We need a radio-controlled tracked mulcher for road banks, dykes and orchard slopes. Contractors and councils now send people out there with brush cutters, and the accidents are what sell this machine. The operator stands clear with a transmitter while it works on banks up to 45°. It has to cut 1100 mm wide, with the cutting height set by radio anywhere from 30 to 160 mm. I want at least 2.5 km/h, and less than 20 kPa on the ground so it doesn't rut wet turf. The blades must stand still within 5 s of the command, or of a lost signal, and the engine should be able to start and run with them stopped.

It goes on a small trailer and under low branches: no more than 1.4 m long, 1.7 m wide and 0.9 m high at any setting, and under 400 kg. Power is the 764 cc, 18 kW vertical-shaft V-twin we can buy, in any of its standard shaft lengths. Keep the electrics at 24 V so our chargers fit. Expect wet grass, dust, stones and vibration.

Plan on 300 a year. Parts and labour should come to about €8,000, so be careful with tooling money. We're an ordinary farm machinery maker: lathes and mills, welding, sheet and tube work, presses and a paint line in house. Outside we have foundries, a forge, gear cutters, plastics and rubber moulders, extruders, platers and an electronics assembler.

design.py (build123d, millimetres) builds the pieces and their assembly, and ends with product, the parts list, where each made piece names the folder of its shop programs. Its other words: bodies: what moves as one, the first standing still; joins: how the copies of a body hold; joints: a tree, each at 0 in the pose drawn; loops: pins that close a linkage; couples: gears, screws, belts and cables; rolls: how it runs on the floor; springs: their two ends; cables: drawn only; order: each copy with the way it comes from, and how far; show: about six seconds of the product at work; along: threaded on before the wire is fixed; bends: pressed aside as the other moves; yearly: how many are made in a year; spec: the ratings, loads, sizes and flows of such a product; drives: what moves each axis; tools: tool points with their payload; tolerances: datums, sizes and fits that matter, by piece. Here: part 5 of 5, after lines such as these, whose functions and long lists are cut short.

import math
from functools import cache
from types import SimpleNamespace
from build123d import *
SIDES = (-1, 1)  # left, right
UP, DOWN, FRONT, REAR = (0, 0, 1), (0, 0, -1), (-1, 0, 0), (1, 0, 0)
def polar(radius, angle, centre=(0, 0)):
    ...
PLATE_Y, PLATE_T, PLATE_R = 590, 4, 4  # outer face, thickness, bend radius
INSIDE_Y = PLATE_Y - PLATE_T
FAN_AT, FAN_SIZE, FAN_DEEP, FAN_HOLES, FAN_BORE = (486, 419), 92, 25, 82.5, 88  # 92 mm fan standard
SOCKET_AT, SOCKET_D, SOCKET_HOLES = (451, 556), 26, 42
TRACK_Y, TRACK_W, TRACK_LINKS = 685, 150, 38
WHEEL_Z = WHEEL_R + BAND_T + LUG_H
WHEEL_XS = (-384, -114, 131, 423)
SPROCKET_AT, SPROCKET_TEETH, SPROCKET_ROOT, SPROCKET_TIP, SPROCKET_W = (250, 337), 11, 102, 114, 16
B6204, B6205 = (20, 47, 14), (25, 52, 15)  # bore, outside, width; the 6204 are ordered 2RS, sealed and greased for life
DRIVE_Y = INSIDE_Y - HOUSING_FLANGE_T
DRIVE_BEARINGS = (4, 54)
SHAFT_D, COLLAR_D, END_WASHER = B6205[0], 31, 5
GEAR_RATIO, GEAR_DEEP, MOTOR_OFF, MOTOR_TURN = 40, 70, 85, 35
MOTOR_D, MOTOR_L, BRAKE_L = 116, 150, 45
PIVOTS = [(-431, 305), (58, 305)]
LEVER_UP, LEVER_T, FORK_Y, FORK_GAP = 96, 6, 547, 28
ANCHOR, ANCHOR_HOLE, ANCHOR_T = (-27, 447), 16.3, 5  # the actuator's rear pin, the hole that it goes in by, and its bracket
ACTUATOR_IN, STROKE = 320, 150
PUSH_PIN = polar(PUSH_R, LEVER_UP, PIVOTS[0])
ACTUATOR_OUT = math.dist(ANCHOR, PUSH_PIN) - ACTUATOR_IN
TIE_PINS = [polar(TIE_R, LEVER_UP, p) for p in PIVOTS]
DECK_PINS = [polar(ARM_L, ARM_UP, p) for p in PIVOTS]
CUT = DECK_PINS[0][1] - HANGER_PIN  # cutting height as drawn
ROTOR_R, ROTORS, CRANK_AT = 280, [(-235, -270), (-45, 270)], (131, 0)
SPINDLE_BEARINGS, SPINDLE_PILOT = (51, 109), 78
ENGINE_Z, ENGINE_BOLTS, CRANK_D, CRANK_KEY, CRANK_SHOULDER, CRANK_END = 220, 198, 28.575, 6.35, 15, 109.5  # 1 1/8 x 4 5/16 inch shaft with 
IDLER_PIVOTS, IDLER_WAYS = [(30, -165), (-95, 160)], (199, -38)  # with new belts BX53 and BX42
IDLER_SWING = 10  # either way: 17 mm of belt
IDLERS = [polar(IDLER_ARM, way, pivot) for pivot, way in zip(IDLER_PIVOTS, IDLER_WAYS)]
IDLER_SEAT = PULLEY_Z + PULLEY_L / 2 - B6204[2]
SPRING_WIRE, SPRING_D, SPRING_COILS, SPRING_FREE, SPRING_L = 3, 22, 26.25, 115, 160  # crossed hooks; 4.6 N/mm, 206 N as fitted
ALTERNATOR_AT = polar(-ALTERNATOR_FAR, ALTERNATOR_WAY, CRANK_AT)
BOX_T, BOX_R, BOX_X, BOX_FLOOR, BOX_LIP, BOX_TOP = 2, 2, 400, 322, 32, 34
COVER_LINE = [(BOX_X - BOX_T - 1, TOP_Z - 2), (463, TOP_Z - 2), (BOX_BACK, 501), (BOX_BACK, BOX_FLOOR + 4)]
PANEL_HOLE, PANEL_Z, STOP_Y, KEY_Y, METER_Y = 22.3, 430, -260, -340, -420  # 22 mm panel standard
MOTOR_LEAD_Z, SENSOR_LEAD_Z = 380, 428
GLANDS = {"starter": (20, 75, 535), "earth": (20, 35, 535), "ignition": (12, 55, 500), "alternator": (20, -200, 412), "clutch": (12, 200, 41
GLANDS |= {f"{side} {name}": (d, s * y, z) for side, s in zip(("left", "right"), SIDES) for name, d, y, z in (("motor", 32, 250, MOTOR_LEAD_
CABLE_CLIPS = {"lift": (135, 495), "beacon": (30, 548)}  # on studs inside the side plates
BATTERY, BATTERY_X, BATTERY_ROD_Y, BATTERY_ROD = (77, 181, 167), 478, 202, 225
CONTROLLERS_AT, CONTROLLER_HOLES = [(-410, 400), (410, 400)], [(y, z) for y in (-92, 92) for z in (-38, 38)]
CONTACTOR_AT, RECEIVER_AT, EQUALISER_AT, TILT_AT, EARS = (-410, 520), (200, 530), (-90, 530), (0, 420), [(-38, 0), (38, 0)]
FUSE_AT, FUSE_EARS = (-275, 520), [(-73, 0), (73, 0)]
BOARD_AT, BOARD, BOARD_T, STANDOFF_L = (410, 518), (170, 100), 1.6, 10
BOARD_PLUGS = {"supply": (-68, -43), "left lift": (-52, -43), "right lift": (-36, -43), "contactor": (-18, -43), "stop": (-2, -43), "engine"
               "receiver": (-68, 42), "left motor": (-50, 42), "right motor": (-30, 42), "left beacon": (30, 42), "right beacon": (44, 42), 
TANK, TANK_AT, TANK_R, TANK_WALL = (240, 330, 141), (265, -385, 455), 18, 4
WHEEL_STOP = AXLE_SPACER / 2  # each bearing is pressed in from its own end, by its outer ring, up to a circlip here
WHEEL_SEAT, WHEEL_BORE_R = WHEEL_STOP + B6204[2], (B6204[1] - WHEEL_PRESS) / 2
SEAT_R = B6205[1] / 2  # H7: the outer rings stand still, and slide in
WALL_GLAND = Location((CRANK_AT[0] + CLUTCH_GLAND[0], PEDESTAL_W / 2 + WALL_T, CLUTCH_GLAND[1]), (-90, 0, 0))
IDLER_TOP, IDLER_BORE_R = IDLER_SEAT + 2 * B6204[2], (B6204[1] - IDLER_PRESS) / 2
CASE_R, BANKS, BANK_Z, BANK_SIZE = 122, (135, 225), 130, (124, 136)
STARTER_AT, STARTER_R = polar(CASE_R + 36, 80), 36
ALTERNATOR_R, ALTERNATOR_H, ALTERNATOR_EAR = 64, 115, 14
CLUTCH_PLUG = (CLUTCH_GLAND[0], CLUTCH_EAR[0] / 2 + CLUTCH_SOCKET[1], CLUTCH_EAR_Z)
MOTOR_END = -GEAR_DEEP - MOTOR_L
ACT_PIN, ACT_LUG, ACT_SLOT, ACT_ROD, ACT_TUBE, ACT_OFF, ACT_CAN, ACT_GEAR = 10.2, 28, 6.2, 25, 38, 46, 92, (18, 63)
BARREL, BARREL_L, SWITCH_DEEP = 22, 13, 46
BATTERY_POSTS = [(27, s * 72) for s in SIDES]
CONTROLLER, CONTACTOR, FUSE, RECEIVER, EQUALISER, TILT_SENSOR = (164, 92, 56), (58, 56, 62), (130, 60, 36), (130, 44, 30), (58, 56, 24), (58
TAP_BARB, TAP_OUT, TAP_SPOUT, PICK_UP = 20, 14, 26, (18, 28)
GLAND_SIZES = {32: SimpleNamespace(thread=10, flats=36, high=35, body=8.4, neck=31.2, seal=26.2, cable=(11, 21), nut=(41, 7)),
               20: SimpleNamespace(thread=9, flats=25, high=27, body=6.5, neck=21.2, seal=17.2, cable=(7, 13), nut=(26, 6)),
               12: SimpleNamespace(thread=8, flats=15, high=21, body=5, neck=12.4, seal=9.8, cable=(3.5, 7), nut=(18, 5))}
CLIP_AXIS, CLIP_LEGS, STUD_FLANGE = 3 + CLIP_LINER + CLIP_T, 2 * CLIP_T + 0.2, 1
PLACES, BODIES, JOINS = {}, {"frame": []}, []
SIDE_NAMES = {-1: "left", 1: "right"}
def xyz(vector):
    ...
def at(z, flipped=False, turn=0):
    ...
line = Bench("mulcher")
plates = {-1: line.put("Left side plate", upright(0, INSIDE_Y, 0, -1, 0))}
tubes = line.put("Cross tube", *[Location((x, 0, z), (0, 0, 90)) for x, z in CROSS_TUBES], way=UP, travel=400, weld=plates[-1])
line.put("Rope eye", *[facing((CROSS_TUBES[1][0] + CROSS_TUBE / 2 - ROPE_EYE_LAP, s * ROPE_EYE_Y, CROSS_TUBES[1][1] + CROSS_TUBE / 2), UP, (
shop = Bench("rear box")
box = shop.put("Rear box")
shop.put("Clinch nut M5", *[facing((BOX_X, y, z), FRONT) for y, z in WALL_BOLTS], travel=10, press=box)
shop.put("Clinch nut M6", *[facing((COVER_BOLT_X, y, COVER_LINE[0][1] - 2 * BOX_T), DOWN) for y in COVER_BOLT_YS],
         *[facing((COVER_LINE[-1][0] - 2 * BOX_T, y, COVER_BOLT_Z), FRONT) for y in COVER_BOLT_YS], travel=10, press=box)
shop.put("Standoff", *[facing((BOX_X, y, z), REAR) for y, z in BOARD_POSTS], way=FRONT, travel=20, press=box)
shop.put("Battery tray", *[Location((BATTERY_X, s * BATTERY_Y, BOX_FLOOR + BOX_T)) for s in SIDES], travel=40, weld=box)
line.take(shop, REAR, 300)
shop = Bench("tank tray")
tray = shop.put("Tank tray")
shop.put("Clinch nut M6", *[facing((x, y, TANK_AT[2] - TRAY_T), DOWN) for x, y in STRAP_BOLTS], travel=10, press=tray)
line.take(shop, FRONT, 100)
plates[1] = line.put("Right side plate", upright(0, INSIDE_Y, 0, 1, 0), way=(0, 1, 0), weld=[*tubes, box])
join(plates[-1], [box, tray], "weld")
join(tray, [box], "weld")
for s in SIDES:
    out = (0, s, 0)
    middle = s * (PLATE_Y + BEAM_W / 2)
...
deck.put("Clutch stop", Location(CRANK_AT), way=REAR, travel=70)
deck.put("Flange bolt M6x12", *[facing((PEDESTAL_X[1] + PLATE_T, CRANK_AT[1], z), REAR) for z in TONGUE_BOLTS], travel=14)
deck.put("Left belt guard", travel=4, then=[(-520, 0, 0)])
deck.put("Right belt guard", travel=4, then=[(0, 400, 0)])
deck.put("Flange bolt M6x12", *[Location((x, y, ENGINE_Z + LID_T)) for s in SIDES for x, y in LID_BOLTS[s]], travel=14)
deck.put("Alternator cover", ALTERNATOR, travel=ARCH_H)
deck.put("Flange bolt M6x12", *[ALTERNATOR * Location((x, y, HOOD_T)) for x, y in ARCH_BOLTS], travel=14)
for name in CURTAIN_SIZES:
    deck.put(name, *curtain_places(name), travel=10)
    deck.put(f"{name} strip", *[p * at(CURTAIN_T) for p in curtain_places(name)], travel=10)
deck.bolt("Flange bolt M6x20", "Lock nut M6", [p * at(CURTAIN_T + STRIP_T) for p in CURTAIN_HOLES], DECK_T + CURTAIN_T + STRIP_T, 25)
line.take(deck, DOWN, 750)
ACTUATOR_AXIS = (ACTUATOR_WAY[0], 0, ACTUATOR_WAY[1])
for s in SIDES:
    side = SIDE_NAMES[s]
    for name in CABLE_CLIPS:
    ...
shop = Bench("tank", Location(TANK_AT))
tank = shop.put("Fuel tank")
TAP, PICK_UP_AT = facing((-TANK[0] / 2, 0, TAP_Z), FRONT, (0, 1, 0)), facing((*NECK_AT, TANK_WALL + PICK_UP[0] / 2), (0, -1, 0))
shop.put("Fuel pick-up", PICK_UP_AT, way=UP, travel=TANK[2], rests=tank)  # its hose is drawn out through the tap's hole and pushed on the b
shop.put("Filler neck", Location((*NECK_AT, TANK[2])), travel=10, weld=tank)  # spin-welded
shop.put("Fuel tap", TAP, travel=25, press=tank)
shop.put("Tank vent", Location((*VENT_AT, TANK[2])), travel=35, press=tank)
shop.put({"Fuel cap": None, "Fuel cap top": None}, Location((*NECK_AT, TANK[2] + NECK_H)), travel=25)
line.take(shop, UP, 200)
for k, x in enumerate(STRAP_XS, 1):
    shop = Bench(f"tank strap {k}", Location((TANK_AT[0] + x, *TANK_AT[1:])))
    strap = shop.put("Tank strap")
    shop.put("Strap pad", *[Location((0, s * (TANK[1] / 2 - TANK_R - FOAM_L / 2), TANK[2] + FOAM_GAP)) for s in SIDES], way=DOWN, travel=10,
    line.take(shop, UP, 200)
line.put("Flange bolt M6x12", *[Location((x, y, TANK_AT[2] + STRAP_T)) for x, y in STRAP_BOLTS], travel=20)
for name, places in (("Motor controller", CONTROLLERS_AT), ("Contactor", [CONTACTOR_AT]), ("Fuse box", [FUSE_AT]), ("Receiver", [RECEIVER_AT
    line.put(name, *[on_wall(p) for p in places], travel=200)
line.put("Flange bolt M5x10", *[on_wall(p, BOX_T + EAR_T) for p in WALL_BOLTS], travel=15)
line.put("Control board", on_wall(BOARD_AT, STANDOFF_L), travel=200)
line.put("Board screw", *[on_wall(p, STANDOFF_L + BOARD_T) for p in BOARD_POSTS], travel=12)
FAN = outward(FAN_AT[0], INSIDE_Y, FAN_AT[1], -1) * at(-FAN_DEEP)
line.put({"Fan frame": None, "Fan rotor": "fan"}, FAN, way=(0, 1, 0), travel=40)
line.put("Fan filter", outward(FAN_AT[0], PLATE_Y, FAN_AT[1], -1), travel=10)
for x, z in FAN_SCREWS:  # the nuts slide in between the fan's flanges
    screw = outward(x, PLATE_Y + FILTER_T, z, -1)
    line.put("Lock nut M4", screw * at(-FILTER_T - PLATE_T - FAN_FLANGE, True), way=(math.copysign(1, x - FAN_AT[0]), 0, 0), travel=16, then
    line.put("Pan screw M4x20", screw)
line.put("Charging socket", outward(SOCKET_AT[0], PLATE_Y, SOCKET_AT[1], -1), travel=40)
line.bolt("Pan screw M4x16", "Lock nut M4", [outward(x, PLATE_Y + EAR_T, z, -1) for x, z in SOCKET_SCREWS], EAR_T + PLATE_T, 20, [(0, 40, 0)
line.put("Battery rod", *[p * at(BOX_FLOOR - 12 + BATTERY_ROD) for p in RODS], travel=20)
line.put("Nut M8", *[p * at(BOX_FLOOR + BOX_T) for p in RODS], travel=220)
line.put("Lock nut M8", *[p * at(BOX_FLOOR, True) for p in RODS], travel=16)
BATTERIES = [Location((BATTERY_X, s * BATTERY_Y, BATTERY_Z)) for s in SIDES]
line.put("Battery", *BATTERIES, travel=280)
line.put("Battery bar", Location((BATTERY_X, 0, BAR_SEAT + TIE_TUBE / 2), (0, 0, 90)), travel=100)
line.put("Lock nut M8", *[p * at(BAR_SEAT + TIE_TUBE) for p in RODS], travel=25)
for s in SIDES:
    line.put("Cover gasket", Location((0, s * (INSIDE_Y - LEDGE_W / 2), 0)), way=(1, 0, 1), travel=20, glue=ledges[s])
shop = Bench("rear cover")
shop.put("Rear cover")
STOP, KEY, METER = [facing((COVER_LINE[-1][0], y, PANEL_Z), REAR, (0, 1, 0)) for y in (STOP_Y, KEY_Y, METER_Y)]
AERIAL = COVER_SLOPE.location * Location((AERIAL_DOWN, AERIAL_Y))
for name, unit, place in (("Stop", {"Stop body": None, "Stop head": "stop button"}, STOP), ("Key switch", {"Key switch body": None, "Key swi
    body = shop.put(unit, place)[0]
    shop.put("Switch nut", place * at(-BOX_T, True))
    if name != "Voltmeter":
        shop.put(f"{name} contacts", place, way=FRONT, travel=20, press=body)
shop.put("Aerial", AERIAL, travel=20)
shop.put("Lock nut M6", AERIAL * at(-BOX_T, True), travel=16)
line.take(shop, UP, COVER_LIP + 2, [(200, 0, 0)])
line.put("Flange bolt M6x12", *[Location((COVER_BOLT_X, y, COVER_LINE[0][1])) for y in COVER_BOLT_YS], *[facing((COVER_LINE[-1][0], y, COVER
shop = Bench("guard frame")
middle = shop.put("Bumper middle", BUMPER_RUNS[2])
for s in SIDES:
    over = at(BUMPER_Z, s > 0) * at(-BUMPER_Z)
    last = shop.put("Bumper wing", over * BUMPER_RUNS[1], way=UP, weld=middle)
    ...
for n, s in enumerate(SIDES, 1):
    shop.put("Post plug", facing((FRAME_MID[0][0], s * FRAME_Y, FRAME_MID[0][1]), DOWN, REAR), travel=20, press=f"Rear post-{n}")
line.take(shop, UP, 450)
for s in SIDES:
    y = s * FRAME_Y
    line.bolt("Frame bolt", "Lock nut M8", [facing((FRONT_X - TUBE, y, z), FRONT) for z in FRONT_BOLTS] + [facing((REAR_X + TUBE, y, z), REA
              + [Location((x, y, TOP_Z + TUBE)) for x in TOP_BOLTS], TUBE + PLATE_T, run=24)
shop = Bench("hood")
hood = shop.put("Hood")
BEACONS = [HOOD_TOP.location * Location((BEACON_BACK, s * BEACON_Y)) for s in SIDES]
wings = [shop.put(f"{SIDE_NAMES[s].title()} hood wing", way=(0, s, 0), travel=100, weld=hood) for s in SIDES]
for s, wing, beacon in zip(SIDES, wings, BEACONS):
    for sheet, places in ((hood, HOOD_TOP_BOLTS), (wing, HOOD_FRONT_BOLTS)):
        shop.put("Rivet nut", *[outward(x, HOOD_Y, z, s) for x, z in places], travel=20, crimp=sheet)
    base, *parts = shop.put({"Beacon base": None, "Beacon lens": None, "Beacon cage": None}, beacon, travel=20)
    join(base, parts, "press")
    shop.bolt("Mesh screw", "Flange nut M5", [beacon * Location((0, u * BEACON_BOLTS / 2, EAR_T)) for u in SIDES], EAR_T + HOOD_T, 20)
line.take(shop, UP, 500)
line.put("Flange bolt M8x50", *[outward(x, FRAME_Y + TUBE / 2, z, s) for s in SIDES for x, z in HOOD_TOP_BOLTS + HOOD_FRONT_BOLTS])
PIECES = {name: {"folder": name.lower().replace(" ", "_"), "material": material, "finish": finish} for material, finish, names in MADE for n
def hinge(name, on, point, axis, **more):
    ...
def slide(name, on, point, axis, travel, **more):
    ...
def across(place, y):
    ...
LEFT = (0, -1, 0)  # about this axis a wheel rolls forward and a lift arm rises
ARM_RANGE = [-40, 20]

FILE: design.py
JOINTS = [hinge("front crank", "frame", across(PIVOTS[0], 0), LEFT, range=ARM_RANGE), hinge("deck", "front crank", across(DECK_PINS[0], 0), LEFT, range=[-a for a in ARM_RANGE[::-1]]),
          hinge("crankshaft", "deck", (*CRANK_AT, CUT), DOWN), hinge("clutch", "deck", (*CRANK_AT, CUT), DOWN), hinge("alternator", "deck", (*ALTERNATOR_AT, CUT), DOWN), hinge("fan", "frame", FAN.position, LEFT),
          slide("stop button", "frame", STOP.position, FRONT, [0, 5], holds_by=["Stop head-1", "Stop body-1"]), hinge("key", "frame", KEY.position, REAR, range=[-90, 45], holds_by=["Key switch lock-1", "Key switch body-1"])]
LOOPS, SPRINGS, DRIVES = [], [], [{"joint": "crankshaft", "by": ["Engine block-1", "Crankshaft-1"], "rated": 48, "peak": 54, "speed": 21600}]
COUPLES = [{"follows": "alternator", "drive": "crankshaft", "between": ["Alternator rotor-1", "Engine pulley-1"], "belt": belts[2]},
           {"follows": "clutch", "drive": "crankshaft", "ratio": 1, "between": ["Clutch pulley-1", "Clutch rotor-1"], "friction": True}]

for n, s in enumerate(SIDES, 1):
    side, y = SIDE_NAMES[s], s * FORK_Y
    JOINTS += [hinge(f"{side} sprocket", "frame", across(SPROCKET_AT, s * TRACK_Y), LEFT), hinge(f"{side} rotor", "frame", across(polar(MOTOR_OFF, MOTOR_TURN, SPROCKET_AT), s * DRIVE_Y), LEFT),
               *[hinge(f"{side} wheel {k + 1}", "frame", (x, s * TRACK_Y, WHEEL_Z), LEFT) for k, x in enumerate(WHEEL_XS)],
               hinge(f"{side} rear crank", "frame", across(PIVOTS[1], y), LEFT, range=ARM_RANGE), hinge(f"{side} tie rod", "front crank", across(TIE_PINS[0], y), LEFT, range=[-a for a in ARM_RANGE[::-1]]),
               hinge(f"{side} actuator", "frame", across(ANCHOR, y), LEFT, range=[-1, 5]),
               slide(f"{side} actuator rod", f"{side} actuator", across(PUSH_PIN, y), ACTUATOR_AXIS, [-round(ACTUATOR_OUT, 1), round(STROKE - ACTUATOR_OUT, 1)]),
               hinge(f"{side} spindle", "deck", (*ROTORS[n - 1], CUT), DOWN), hinge(f"{side} idler", f"{side} idler arm", (*IDLERS[n - 1], CUT), DOWN),
               hinge(f"{side} idler arm", "deck", (*IDLER_PIVOTS[n - 1], CUT), (0, 0, s), range=[-IDLER_SWING, IDLER_SWING], holds_by="load")]  # the belt holds it against its spring
    spring = PLACES["Idler spring"][n - 1]
    SPRINGS.append({"copy": f"Idler spring-{n}", "from": [f"{side} idler arm", xyz(spring.position)], "to": ["deck", xyz((spring * at(SPRING_L)).position)]})
    LOOPS.append({"between": ["deck", f"{side} rear crank"], "type": "slot", "along": xyz(REAR), "at": xyz(across(DECK_PINS[1], y)), "axis": xyz(LEFT)})
    LOOPS += [{"between": pair, "at": xyz(across(pin, y)), "axis": xyz(LEFT)} for pair, pin in (
        ([f"{side} tie rod", f"{side} rear crank"], TIE_PINS[1]), ([f"{side} actuator rod", "front crank"], PUSH_PIN))]
    COUPLES += [{"follows": f"{side} rotor", "drive": f"{side} sprocket", "ratio": GEAR_RATIO, "between": [f"Motor rotor-{n}", f"Gearbox output-{n}"], "unit": True},
                *[{"follows": f"{side} wheel {k + 1}", "drive": f"{side} sprocket", "between": [wheels[f"{side} wheel {k + 1}"][0], sprockets[s]], "belt": tracks[s]} for k in range(len(WHEEL_XS))],
                {"follows": f"{side} spindle", "drive": "clutch", "between": [f"Spindle pulley-{n}", "Clutch pulley-1"], "belt": belts[n - 1]},
                {"follows": f"{side} idler", "drive": "clutch", "between": [f"Idler-{n}", "Clutch pulley-1"], "belt": belts[n - 1], "crossed": True}]
    DRIVES += [{"joint": f"{side} sprocket", "by": [f"Motor stator-{n}", f"Motor rotor-{n}"], "rated": 140, "peak": 280, "speed": 450, "brake": True},
               {"joint": f"{side} actuator rod", "by": [f"Actuator housing-{n}", f"Actuator rod-{n}"], "rated": 6000, "peak": 6000, "speed": 5, "brake": True}]
# A blade swings freely on its bush and is held out by its own spin
JOINTS += [hinge(name, on, place.position, UP, holds_by="load") for name, (on, place) in BLADE_PINS.items()]


def lead(d, colour, *points):
    """Points on the frame are (x, y, z); one on another body has that body's name first."""
    return {"d": d, "finish": f"{colour} rubber", "through": [[p[0], xyz(p[1:])] if isinstance(p[0], str) else ["frame", xyz(p)] for p in points]}


def through(gland):
    """Points on the straight way out of the rear box."""
    d, y, z = GLANDS[gland]
    return [(BOX_X + out, y, z) for out in (18, 8, -10, -GLAND_SIZES[d].high - 2, -GLAND_SIZES[d].high - 12)]


def clipped(name, side):
    """Points on the way through a cable clip, to the rear."""
    x, z = CABLE_CLIPS[name]
    return [(x + far, side * (INSIDE_Y - STUD_FLANGE - CLIP_AXIS), z) for far in (-18, -8, 8, 18)]


def along(x, z):
    """Points on the straight way behind the batteries, from left to right."""
    return [(x, y, z) for y in range(-200, 201, 100)]


def on_deck(x, y, z):
    return "deck", x, y, CUT + z


def in_tank(x, y, z):
    return TANK_AT[0] + x, TANK_AT[1] + y, TANK_AT[2] + z


def on_engine(x, y, z):
    return "deck", CRANK_AT[0] + x, CRANK_AT[1] + y, CUT + ENGINE_Z + z


PLUS_24, LINK_MINUS, PLUS_12, MINUS = [tuple((b * Location((*p, BATTERY[2] + 6))).position) for b in BATTERIES for p in BATTERY_POSTS]
WALL, BOARD_TOP, SWITCH_BACK = BOX_X + BOX_T, BOX_X + STANDOFF_L + BOARD_T, COVER_LINE[-1][0] - SWITCH_DEEP
FUSE_OUT, CONTACTOR_OUT, CONTROLLER_OUT = (WALL + size[2] for size in (FUSE, CONTACTOR, CONTROLLER))
MOTOR_AXIS, GLAND = polar(MOTOR_OFF, MOTOR_TURN, SPROCKET_AT), PLACES["Actuator housing"][0] * Location((-0.9 * ACT_OFF, 0, ACT_GEAR[0] - 11))
DYNAMO_STUD, DYNAMO_EARTH = ((*polar(ALTERNATOR_R, way, ALTERNATOR_AT), CUT + ENGINE_Z + 56) for way in (65, 105))
TAP_SPOUT_AT, TAP_BARB_AT = (tuple((Location(TANK_AT) * TAP * Location(p)).position) for p in ((TAP_SPOUT, 0, TAP_OUT), (0, 0, -TAP_BARB)))


def on_board(plug):
    """The last points of a lead that comes down on a plug of the control board."""
    u, v = BOARD_PLUGS[plug]
    return [(BOARD_TOP + out, BOARD_AT[0] + u + 2.5, BOARD_AT[1] + v) for out in (26, 12, 0)]


# Rails: 24 V from two 12 V 20 Ah batteries in series, charged at 28 V by the alternator (110 A, 125 A fuse, 25 mm2) or through the socket (10 A, 15 A fuse).
#   The returns meet on the fuse box's negative bus; those of starter and alternator run by the engine's earth lead (25 mm2).
#   24 V, 200 A fuse, contactor, 25 mm2: two motor controllers, 60 A each (120 A for ten seconds). Each feeds its motor by a 3 x 10 mm2 cable,
#     and its Hall sensors, thermistor and 24 V brake by a signal lead; the brake closes without current. Speed is ramped at 0.3 m/s2, so that it does not rear on a bank.
#   24 V, 15 A fuse: control board. Two relays reverse the lift actuators (4 A each, own end switches). Behind the key switch and a 1.5 A fuse
#     transistors sink two beacons and the fan, and the board feeds the receiver and the tilt sensor; it commands both controllers.
#     With the nose up a bank of more than 30 degrees it stops the tracks until the actuators' position sensors show the deck down, and keeps it down.
#     A relay feeds the blade clutch (2.4 A, 5 A fuse, 2 x 1 mm2) while the transmitter's blade switch is on. A lost signal drops it, and so does a start;
#     the switch must then go off and on again. Without current the clutch opens and brakes the blades, and the engine runs on.
#   24 V, 1 A fuse, holding relay, the stop button's closed contact: the coils of the contactor and of all six relays (holding, lift, ignition, starter, clutch).
#     The button, or a broken lead to it, drops them all: tracks, lift and starter are dead, the blades are braked and the ignition is earthed, as it also is by the button's open contact.
#     They stay so when it is pulled out, until the key is turned to reset; the controller reads this rail, and takes it over only with the sticks at rest.
#     The receiver's stop relay lies in the feed of the contactor's and the clutch relay's coils. A lost signal or the transmitter's stop switch opens it, whatever the software does.
#     It must then stay open until the operator resets it on the transmitter, also when the signal returns.
#   12 V from the right battery: starter, 130 A, 16 mm2. The solenoid's feed has the engine's own fuse. The equaliser (5 A) puts back what a start takes from that battery.
#   Leads and hose to the deck hang in loops that outlast its 160 mm of lift.
CABLES = [
    lead(10, "red", LINK_MINUS, (505, -14, 520), (505, 14, 520), PLUS_12),
    lead(10, "red", PLUS_24, (503, -175, 528), (485, -225, 545), (460, -232, 535), (FUSE_OUT, -232, 533)),
    lead(10, "red", (FUSE_OUT, -320, 533), (470, -328, 530), (495, -360, 522), (485, -392, 520), (CONTACTOR_OUT, -395, 520)),
    lead(10, "red", (CONTACTOR_OUT, -425, 510), (495, -425, 490), (495, -425, 440), (CONTROLLER_OUT, -425, 420)),
    lead(10, "red", (CONTACTOR_OUT, -410, 502), (510, -385, 480), *along(543, 482), (510, 360, 450), (CONTROLLER_OUT, 380, 420)),
    lead(10, "black", MINUS, (522, 146, 504), (536, 105, 500), (538, -195, 498), (495, -235, 503), (FUSE_OUT, -232, 503)),
    lead(10, "black", (FUSE_OUT, -320, 503), (475, -322, 490), (490, -335, 440), (CONTROLLER_OUT, -350, 400)),
    lead(10, "black", (FUSE_OUT, -275, 503), (470, -272, 485), (495, -250, 420), (536, -205, 395), (538, 0, 395), (536, 205, 395), (500, 320, 400), (CONTROLLER_OUT, 350, 400)),
    lead(9, "red", PLUS_12, (497, 28, 530), (450, 70, 538), *through("starter"), (338, 80, 500), (330, 100, 420), ("deck", 290, 140, 420), ("deck", 262, 154, 515), on_engine(STARTER_AT[0] + STARTER_R + 32, STARTER_AT[1], 190)),
    lead(11, "black", MINUS, (497, 150, 534), (465, 70, 555), (438, 38, 538), *through("earth"), (338, 32, 500), (335, 20, 370), ("deck", 305, 8, 365), ("deck", 285, 0, 420), on_engine(CASE_R, 0, 100)),
    lead(5, "black", *on_board("engine")[::-1], (452, 380, 490), (440, 250, 498), (428, 90, 500), *through("ignition"), (348, 55, 470), (335, 52, 400), ("deck", 305, 42, 410), ("deck", 285, 32, 485), on_engine(*polar(CASE_R, 12), 170)),
    lead(11, "red", (WALL + 20, -225, FUSE_AT[1] - FUSE[1] / 2), (434, -222, 462), (446, -206, 428), *through("alternator"), (330, -200, 385), (285, -200, 345), on_deck(230, -202, 222),
         on_deck(180, -205, 242), on_deck(110, -215, 246), on_deck(62, -240, 270), ("deck", *DYNAMO_STUD)),
    lead(6, "black", *on_board("clutch")[::-1], (462, 315, 530), (462, 240, 466), (448, 208, 428), *through("clutch"), (342, 200, 398), (338, 205, 330), (335, 235, 275), on_deck(305, 262, 135),
         on_deck(255, 250, 135), on_deck(218, 200, 135), *[on_deck(*(WALL_GLAND * at(out)).position) for out in (38, 23, 8, -10, -20)],
         *[on_engine(CLUTCH_PLUG[0], CLUTCH_PLUG[1] + out, CLUTCH_PLUG[2] - ENGINE_Z) for out in (24, 12, 0)]),
    lead(11, "black", ("deck", *DYNAMO_EARTH), on_deck(-8, -228, 268), on_deck(10, -170, 252), on_engine(*polar(CASE_R + 4, 245), 24)),
    lead(3, "red", (WALL + EQUALISER[2], -112, 545), (436, -140, 552), (446, -205, 552), (FUSE_OUT, -222, 544)),
    lead(3, "black", (WALL + EQUALISER[2], -112, 520), (436, -140, 518), (446, -205, 518), (FUSE_OUT, -222, 518)),
    lead(3, "red", (WALL + EQUALISER[2], -70, 540), (450, -55, 545), (495, 0, 538), PLUS_12),
    lead(7, "black", (WALL + 24, -260, FUSE_AT[1] + FUSE[1] / 2), (436, -235, 566), (440, 0, 570), (445, 250, 555), *on_board("supply")),
    lead(5, "black", (WALL + RECEIVER[2], 215, 530), (446, 245, 535), *on_board("receiver")),
    lead(4, "black", (WALL + 14, TILT_AT[0] + TILT_SENSOR[0] / 2, 434), (419, 75, 448), (419, 160, 458), (420, 250, 462), (430, 300, 490), *on_board("tilt")),
    lead(3, "black", (WALL + RECEIVER[2], 190, 540), (448, 220, 548), (462, 300, 545), tuple((AERIAL * at(-12)).position)),
    lead(5, "black", (SWITCH_BACK, STOP_Y, PANEL_Z + 10), (500, -252, 450), (508, -232, 484), (528, -200, 514), (528, 200, 514), (490, 330, 500), *on_board("stop")),
    lead(7, "black", (SWITCH_BACK, KEY_Y, PANEL_Z + 10), (498, -330, 452), (512, -290, 468), *along(546, 466), (490, 350, 485), *on_board("key")),
    lead(3, "black", (SWITCH_BACK, METER_Y, PANEL_Z), (503, -408, 438), (520, -340, 478), *along(550, 456), (496, 360, 478), (470, 420, 550), *on_board("meter")),
    lead(3, "black", (WALL + 40, -381, 540), (445, -350, 560), (452, -250, 572), (452, 250, 572), *on_board("contactor")),
    lead(3, "black", (FAN_AT[0], FAN_DEEP - INSIDE_Y, FAN_AT[1] - 45), (490, -530, 360), (540, -450, 365), *along(546, 365), (540, 450, 365), (490, 480, 480), *on_board("fan")),
    lead(6, "black", (SOCKET_AT[0], 30 - PLATE_Y, SOCKET_AT[1]), (451, -500, 562), (440, -370, 570), (424, -325, 566), (WALL + 18, -310, FUSE_AT[1] + FUSE[1] / 2)),
    lead(10, "black", TAP_SPOUT_AT, (131, -300, 562), (136, -228, 550), (175, -203, 535), (245, -198, 510), (286, -160, 476), (320, -120, 420), ("deck", 318, -70, 415), on_engine(*polar(CASE_R, -20), 150)),  # fuel hose
    lead(6, "yellow", TAP_BARB_AT, in_tank(-70, -12, 98), in_tank(-40, -70, 50), in_tank(5, -80, 18), in_tank(32, -25, 12), tuple((Location(TANK_AT) * PICK_UP_AT * at(PICK_UP[1] / 2)).position)),  # pick-up hose
]
for n, s in enumerate(SIDES):
    side, inner, end = SIDE_NAMES[s], s * (CONTROLLERS_AT[1][0] - CONTROLLER[0] / 2), s * (DRIVE_Y + MOTOR_END - BRAKE_L)
    far = [(445, -520, 478), (446, -300, 468), (428, -180, 470), (428, 250, 470)] if s < 0 else []  # along the wall, from the left side to the board
    turn = [(x, s * y, MOTOR_LEAD_Z) for x, y in ((CONTROLLER_OUT, 362), (505, 342), (522, 306), (505, 268), (465, 251))]
    CABLES += [lead(18, "black", *turn, *through(f"{side} motor")[:-1], (324, s * 268, MOTOR_LEAD_Z), (306, end, MOTOR_LEAD_Z)),
               lead(6, "black", (430, inner, SENSOR_LEAD_Z), (432, s * 275, SENSOR_LEAD_Z), *through(f"{side} sensors"), (340, s * 272, 422), (MOTOR_AXIS[0] + 10, end, MOTOR_AXIS[1] + 22)),
               lead(4, "black", (WALL + 20, s * 380, 446), (432, s * 378, 458), *([(414, -250, 476), (414, 250, 476)] if s < 0 else [(448, 380, 500)]), *on_board(f"{side} motor")),
               lead(6, "black", (f"{side} actuator", GLAND.position.X, s * FORK_Y, GLAND.position.Z), (0, s * 550, 502), (60, s * 566, 505), *clipped("lift", s), (260, s * 572, 491), *through(f"{side} lift")[::-1],
                    *(far or [(448, 520, 490)]), *on_board(f"{side} lift")),
               lead(6, "black", *[tuple((BEACONS[n] * at(-down)).position) for down in (0, 8, 20)], (-245, s * 505, 548), (-200, s * 545, 550), (-40, s * 572, 548), *clipped("beacon", s), (140, s * 575, 550), (280, s * 570, 524),
                    *through(f"{side} beacon")[::-1], *[(x + 4, y, z + 8) for x, y, z in far], *on_board(f"{side} beacon"))]

# Bearing seats: a point on each, and its band
SEATS = {"Wheel hub": ((WHEEL_BORE_R, 0, WHEEL_STOP + 7), "JS7"), "Idler": ((IDLER_BORE_R, 0, IDLER_SEAT + 7), "JS6"),
         "Wheel axle": ((B6204[0] / 2, 0, WHEEL_STOP + 7), "h6"), "Idler axle": ((B6204[0] / 2, 0, IDLER_SEAT + 7), "h6"),
         "Drive shaft": ((-SHAFT_D / 2, 0, DRIVE_BEARINGS[0] + 7), [0, 0.015]), "Spindle": ((-SHAFT_D / 2, 0, SPINDLE_BEARINGS[0] + 7), [0, 0.015]),
         "Drive housing": ((SEAT_R, 0, DRIVE_BEARINGS[0] + 7), "H7"), "Spindle housing": ((SEAT_R, 0, SPINDLE_BEARINGS[0] + 7), "H7")}

product = {
    "name": "Radio-controlled tracked slope mulcher",
    "yearly": 300,
    "pieces": PIECES,
    "bodies": BODIES,
    "joins": JOINS,
    "joints": JOINTS,
    "loops": LOOPS,
    "couples": COUPLES,
    "springs": SPRINGS,
    "bends": [[belt, f"Idler-{n}"] for n, belt in enumerate(belts[:2], 1)],
    "drives": DRIVES,
    "tools": [{"on": "Deck-1", "at": [sum(x for x, _ in ROTORS) / 2, 0, round(CUT, 1)], "payload_kg": 5}],
    "tolerances": {name: {"general": "ISO 2768-mK", "features": [{"at": xyz(point), "size": band, "ra": 1.6}]} for name, (point, band) in SEATS.items()},
    "cables": CABLES,
    "rolls": {"along": [-1, 0, 0], "wheels": [[name, wheels[name][0]] for name in ("left wheel 2", "right wheel 2")], "driven_by": "left wheel 2"},
    "order": line.steps,
    "show": [{"move": {"crankshaft": 720}, "seconds": 1, "steady": True}, {"move": {"left actuator rod": -70}, "seconds": 1.5},
             {"move": {"left sprocket": 360, "right sprocket": 360, "crankshaft": 2160}, "seconds": 2, "steady": True}, {"move": {"left actuator rod": 40}, "seconds": 1.5}],
    "spec": {"size": [1260, 1520, None], "grams": 320000, "volts": 24},
}
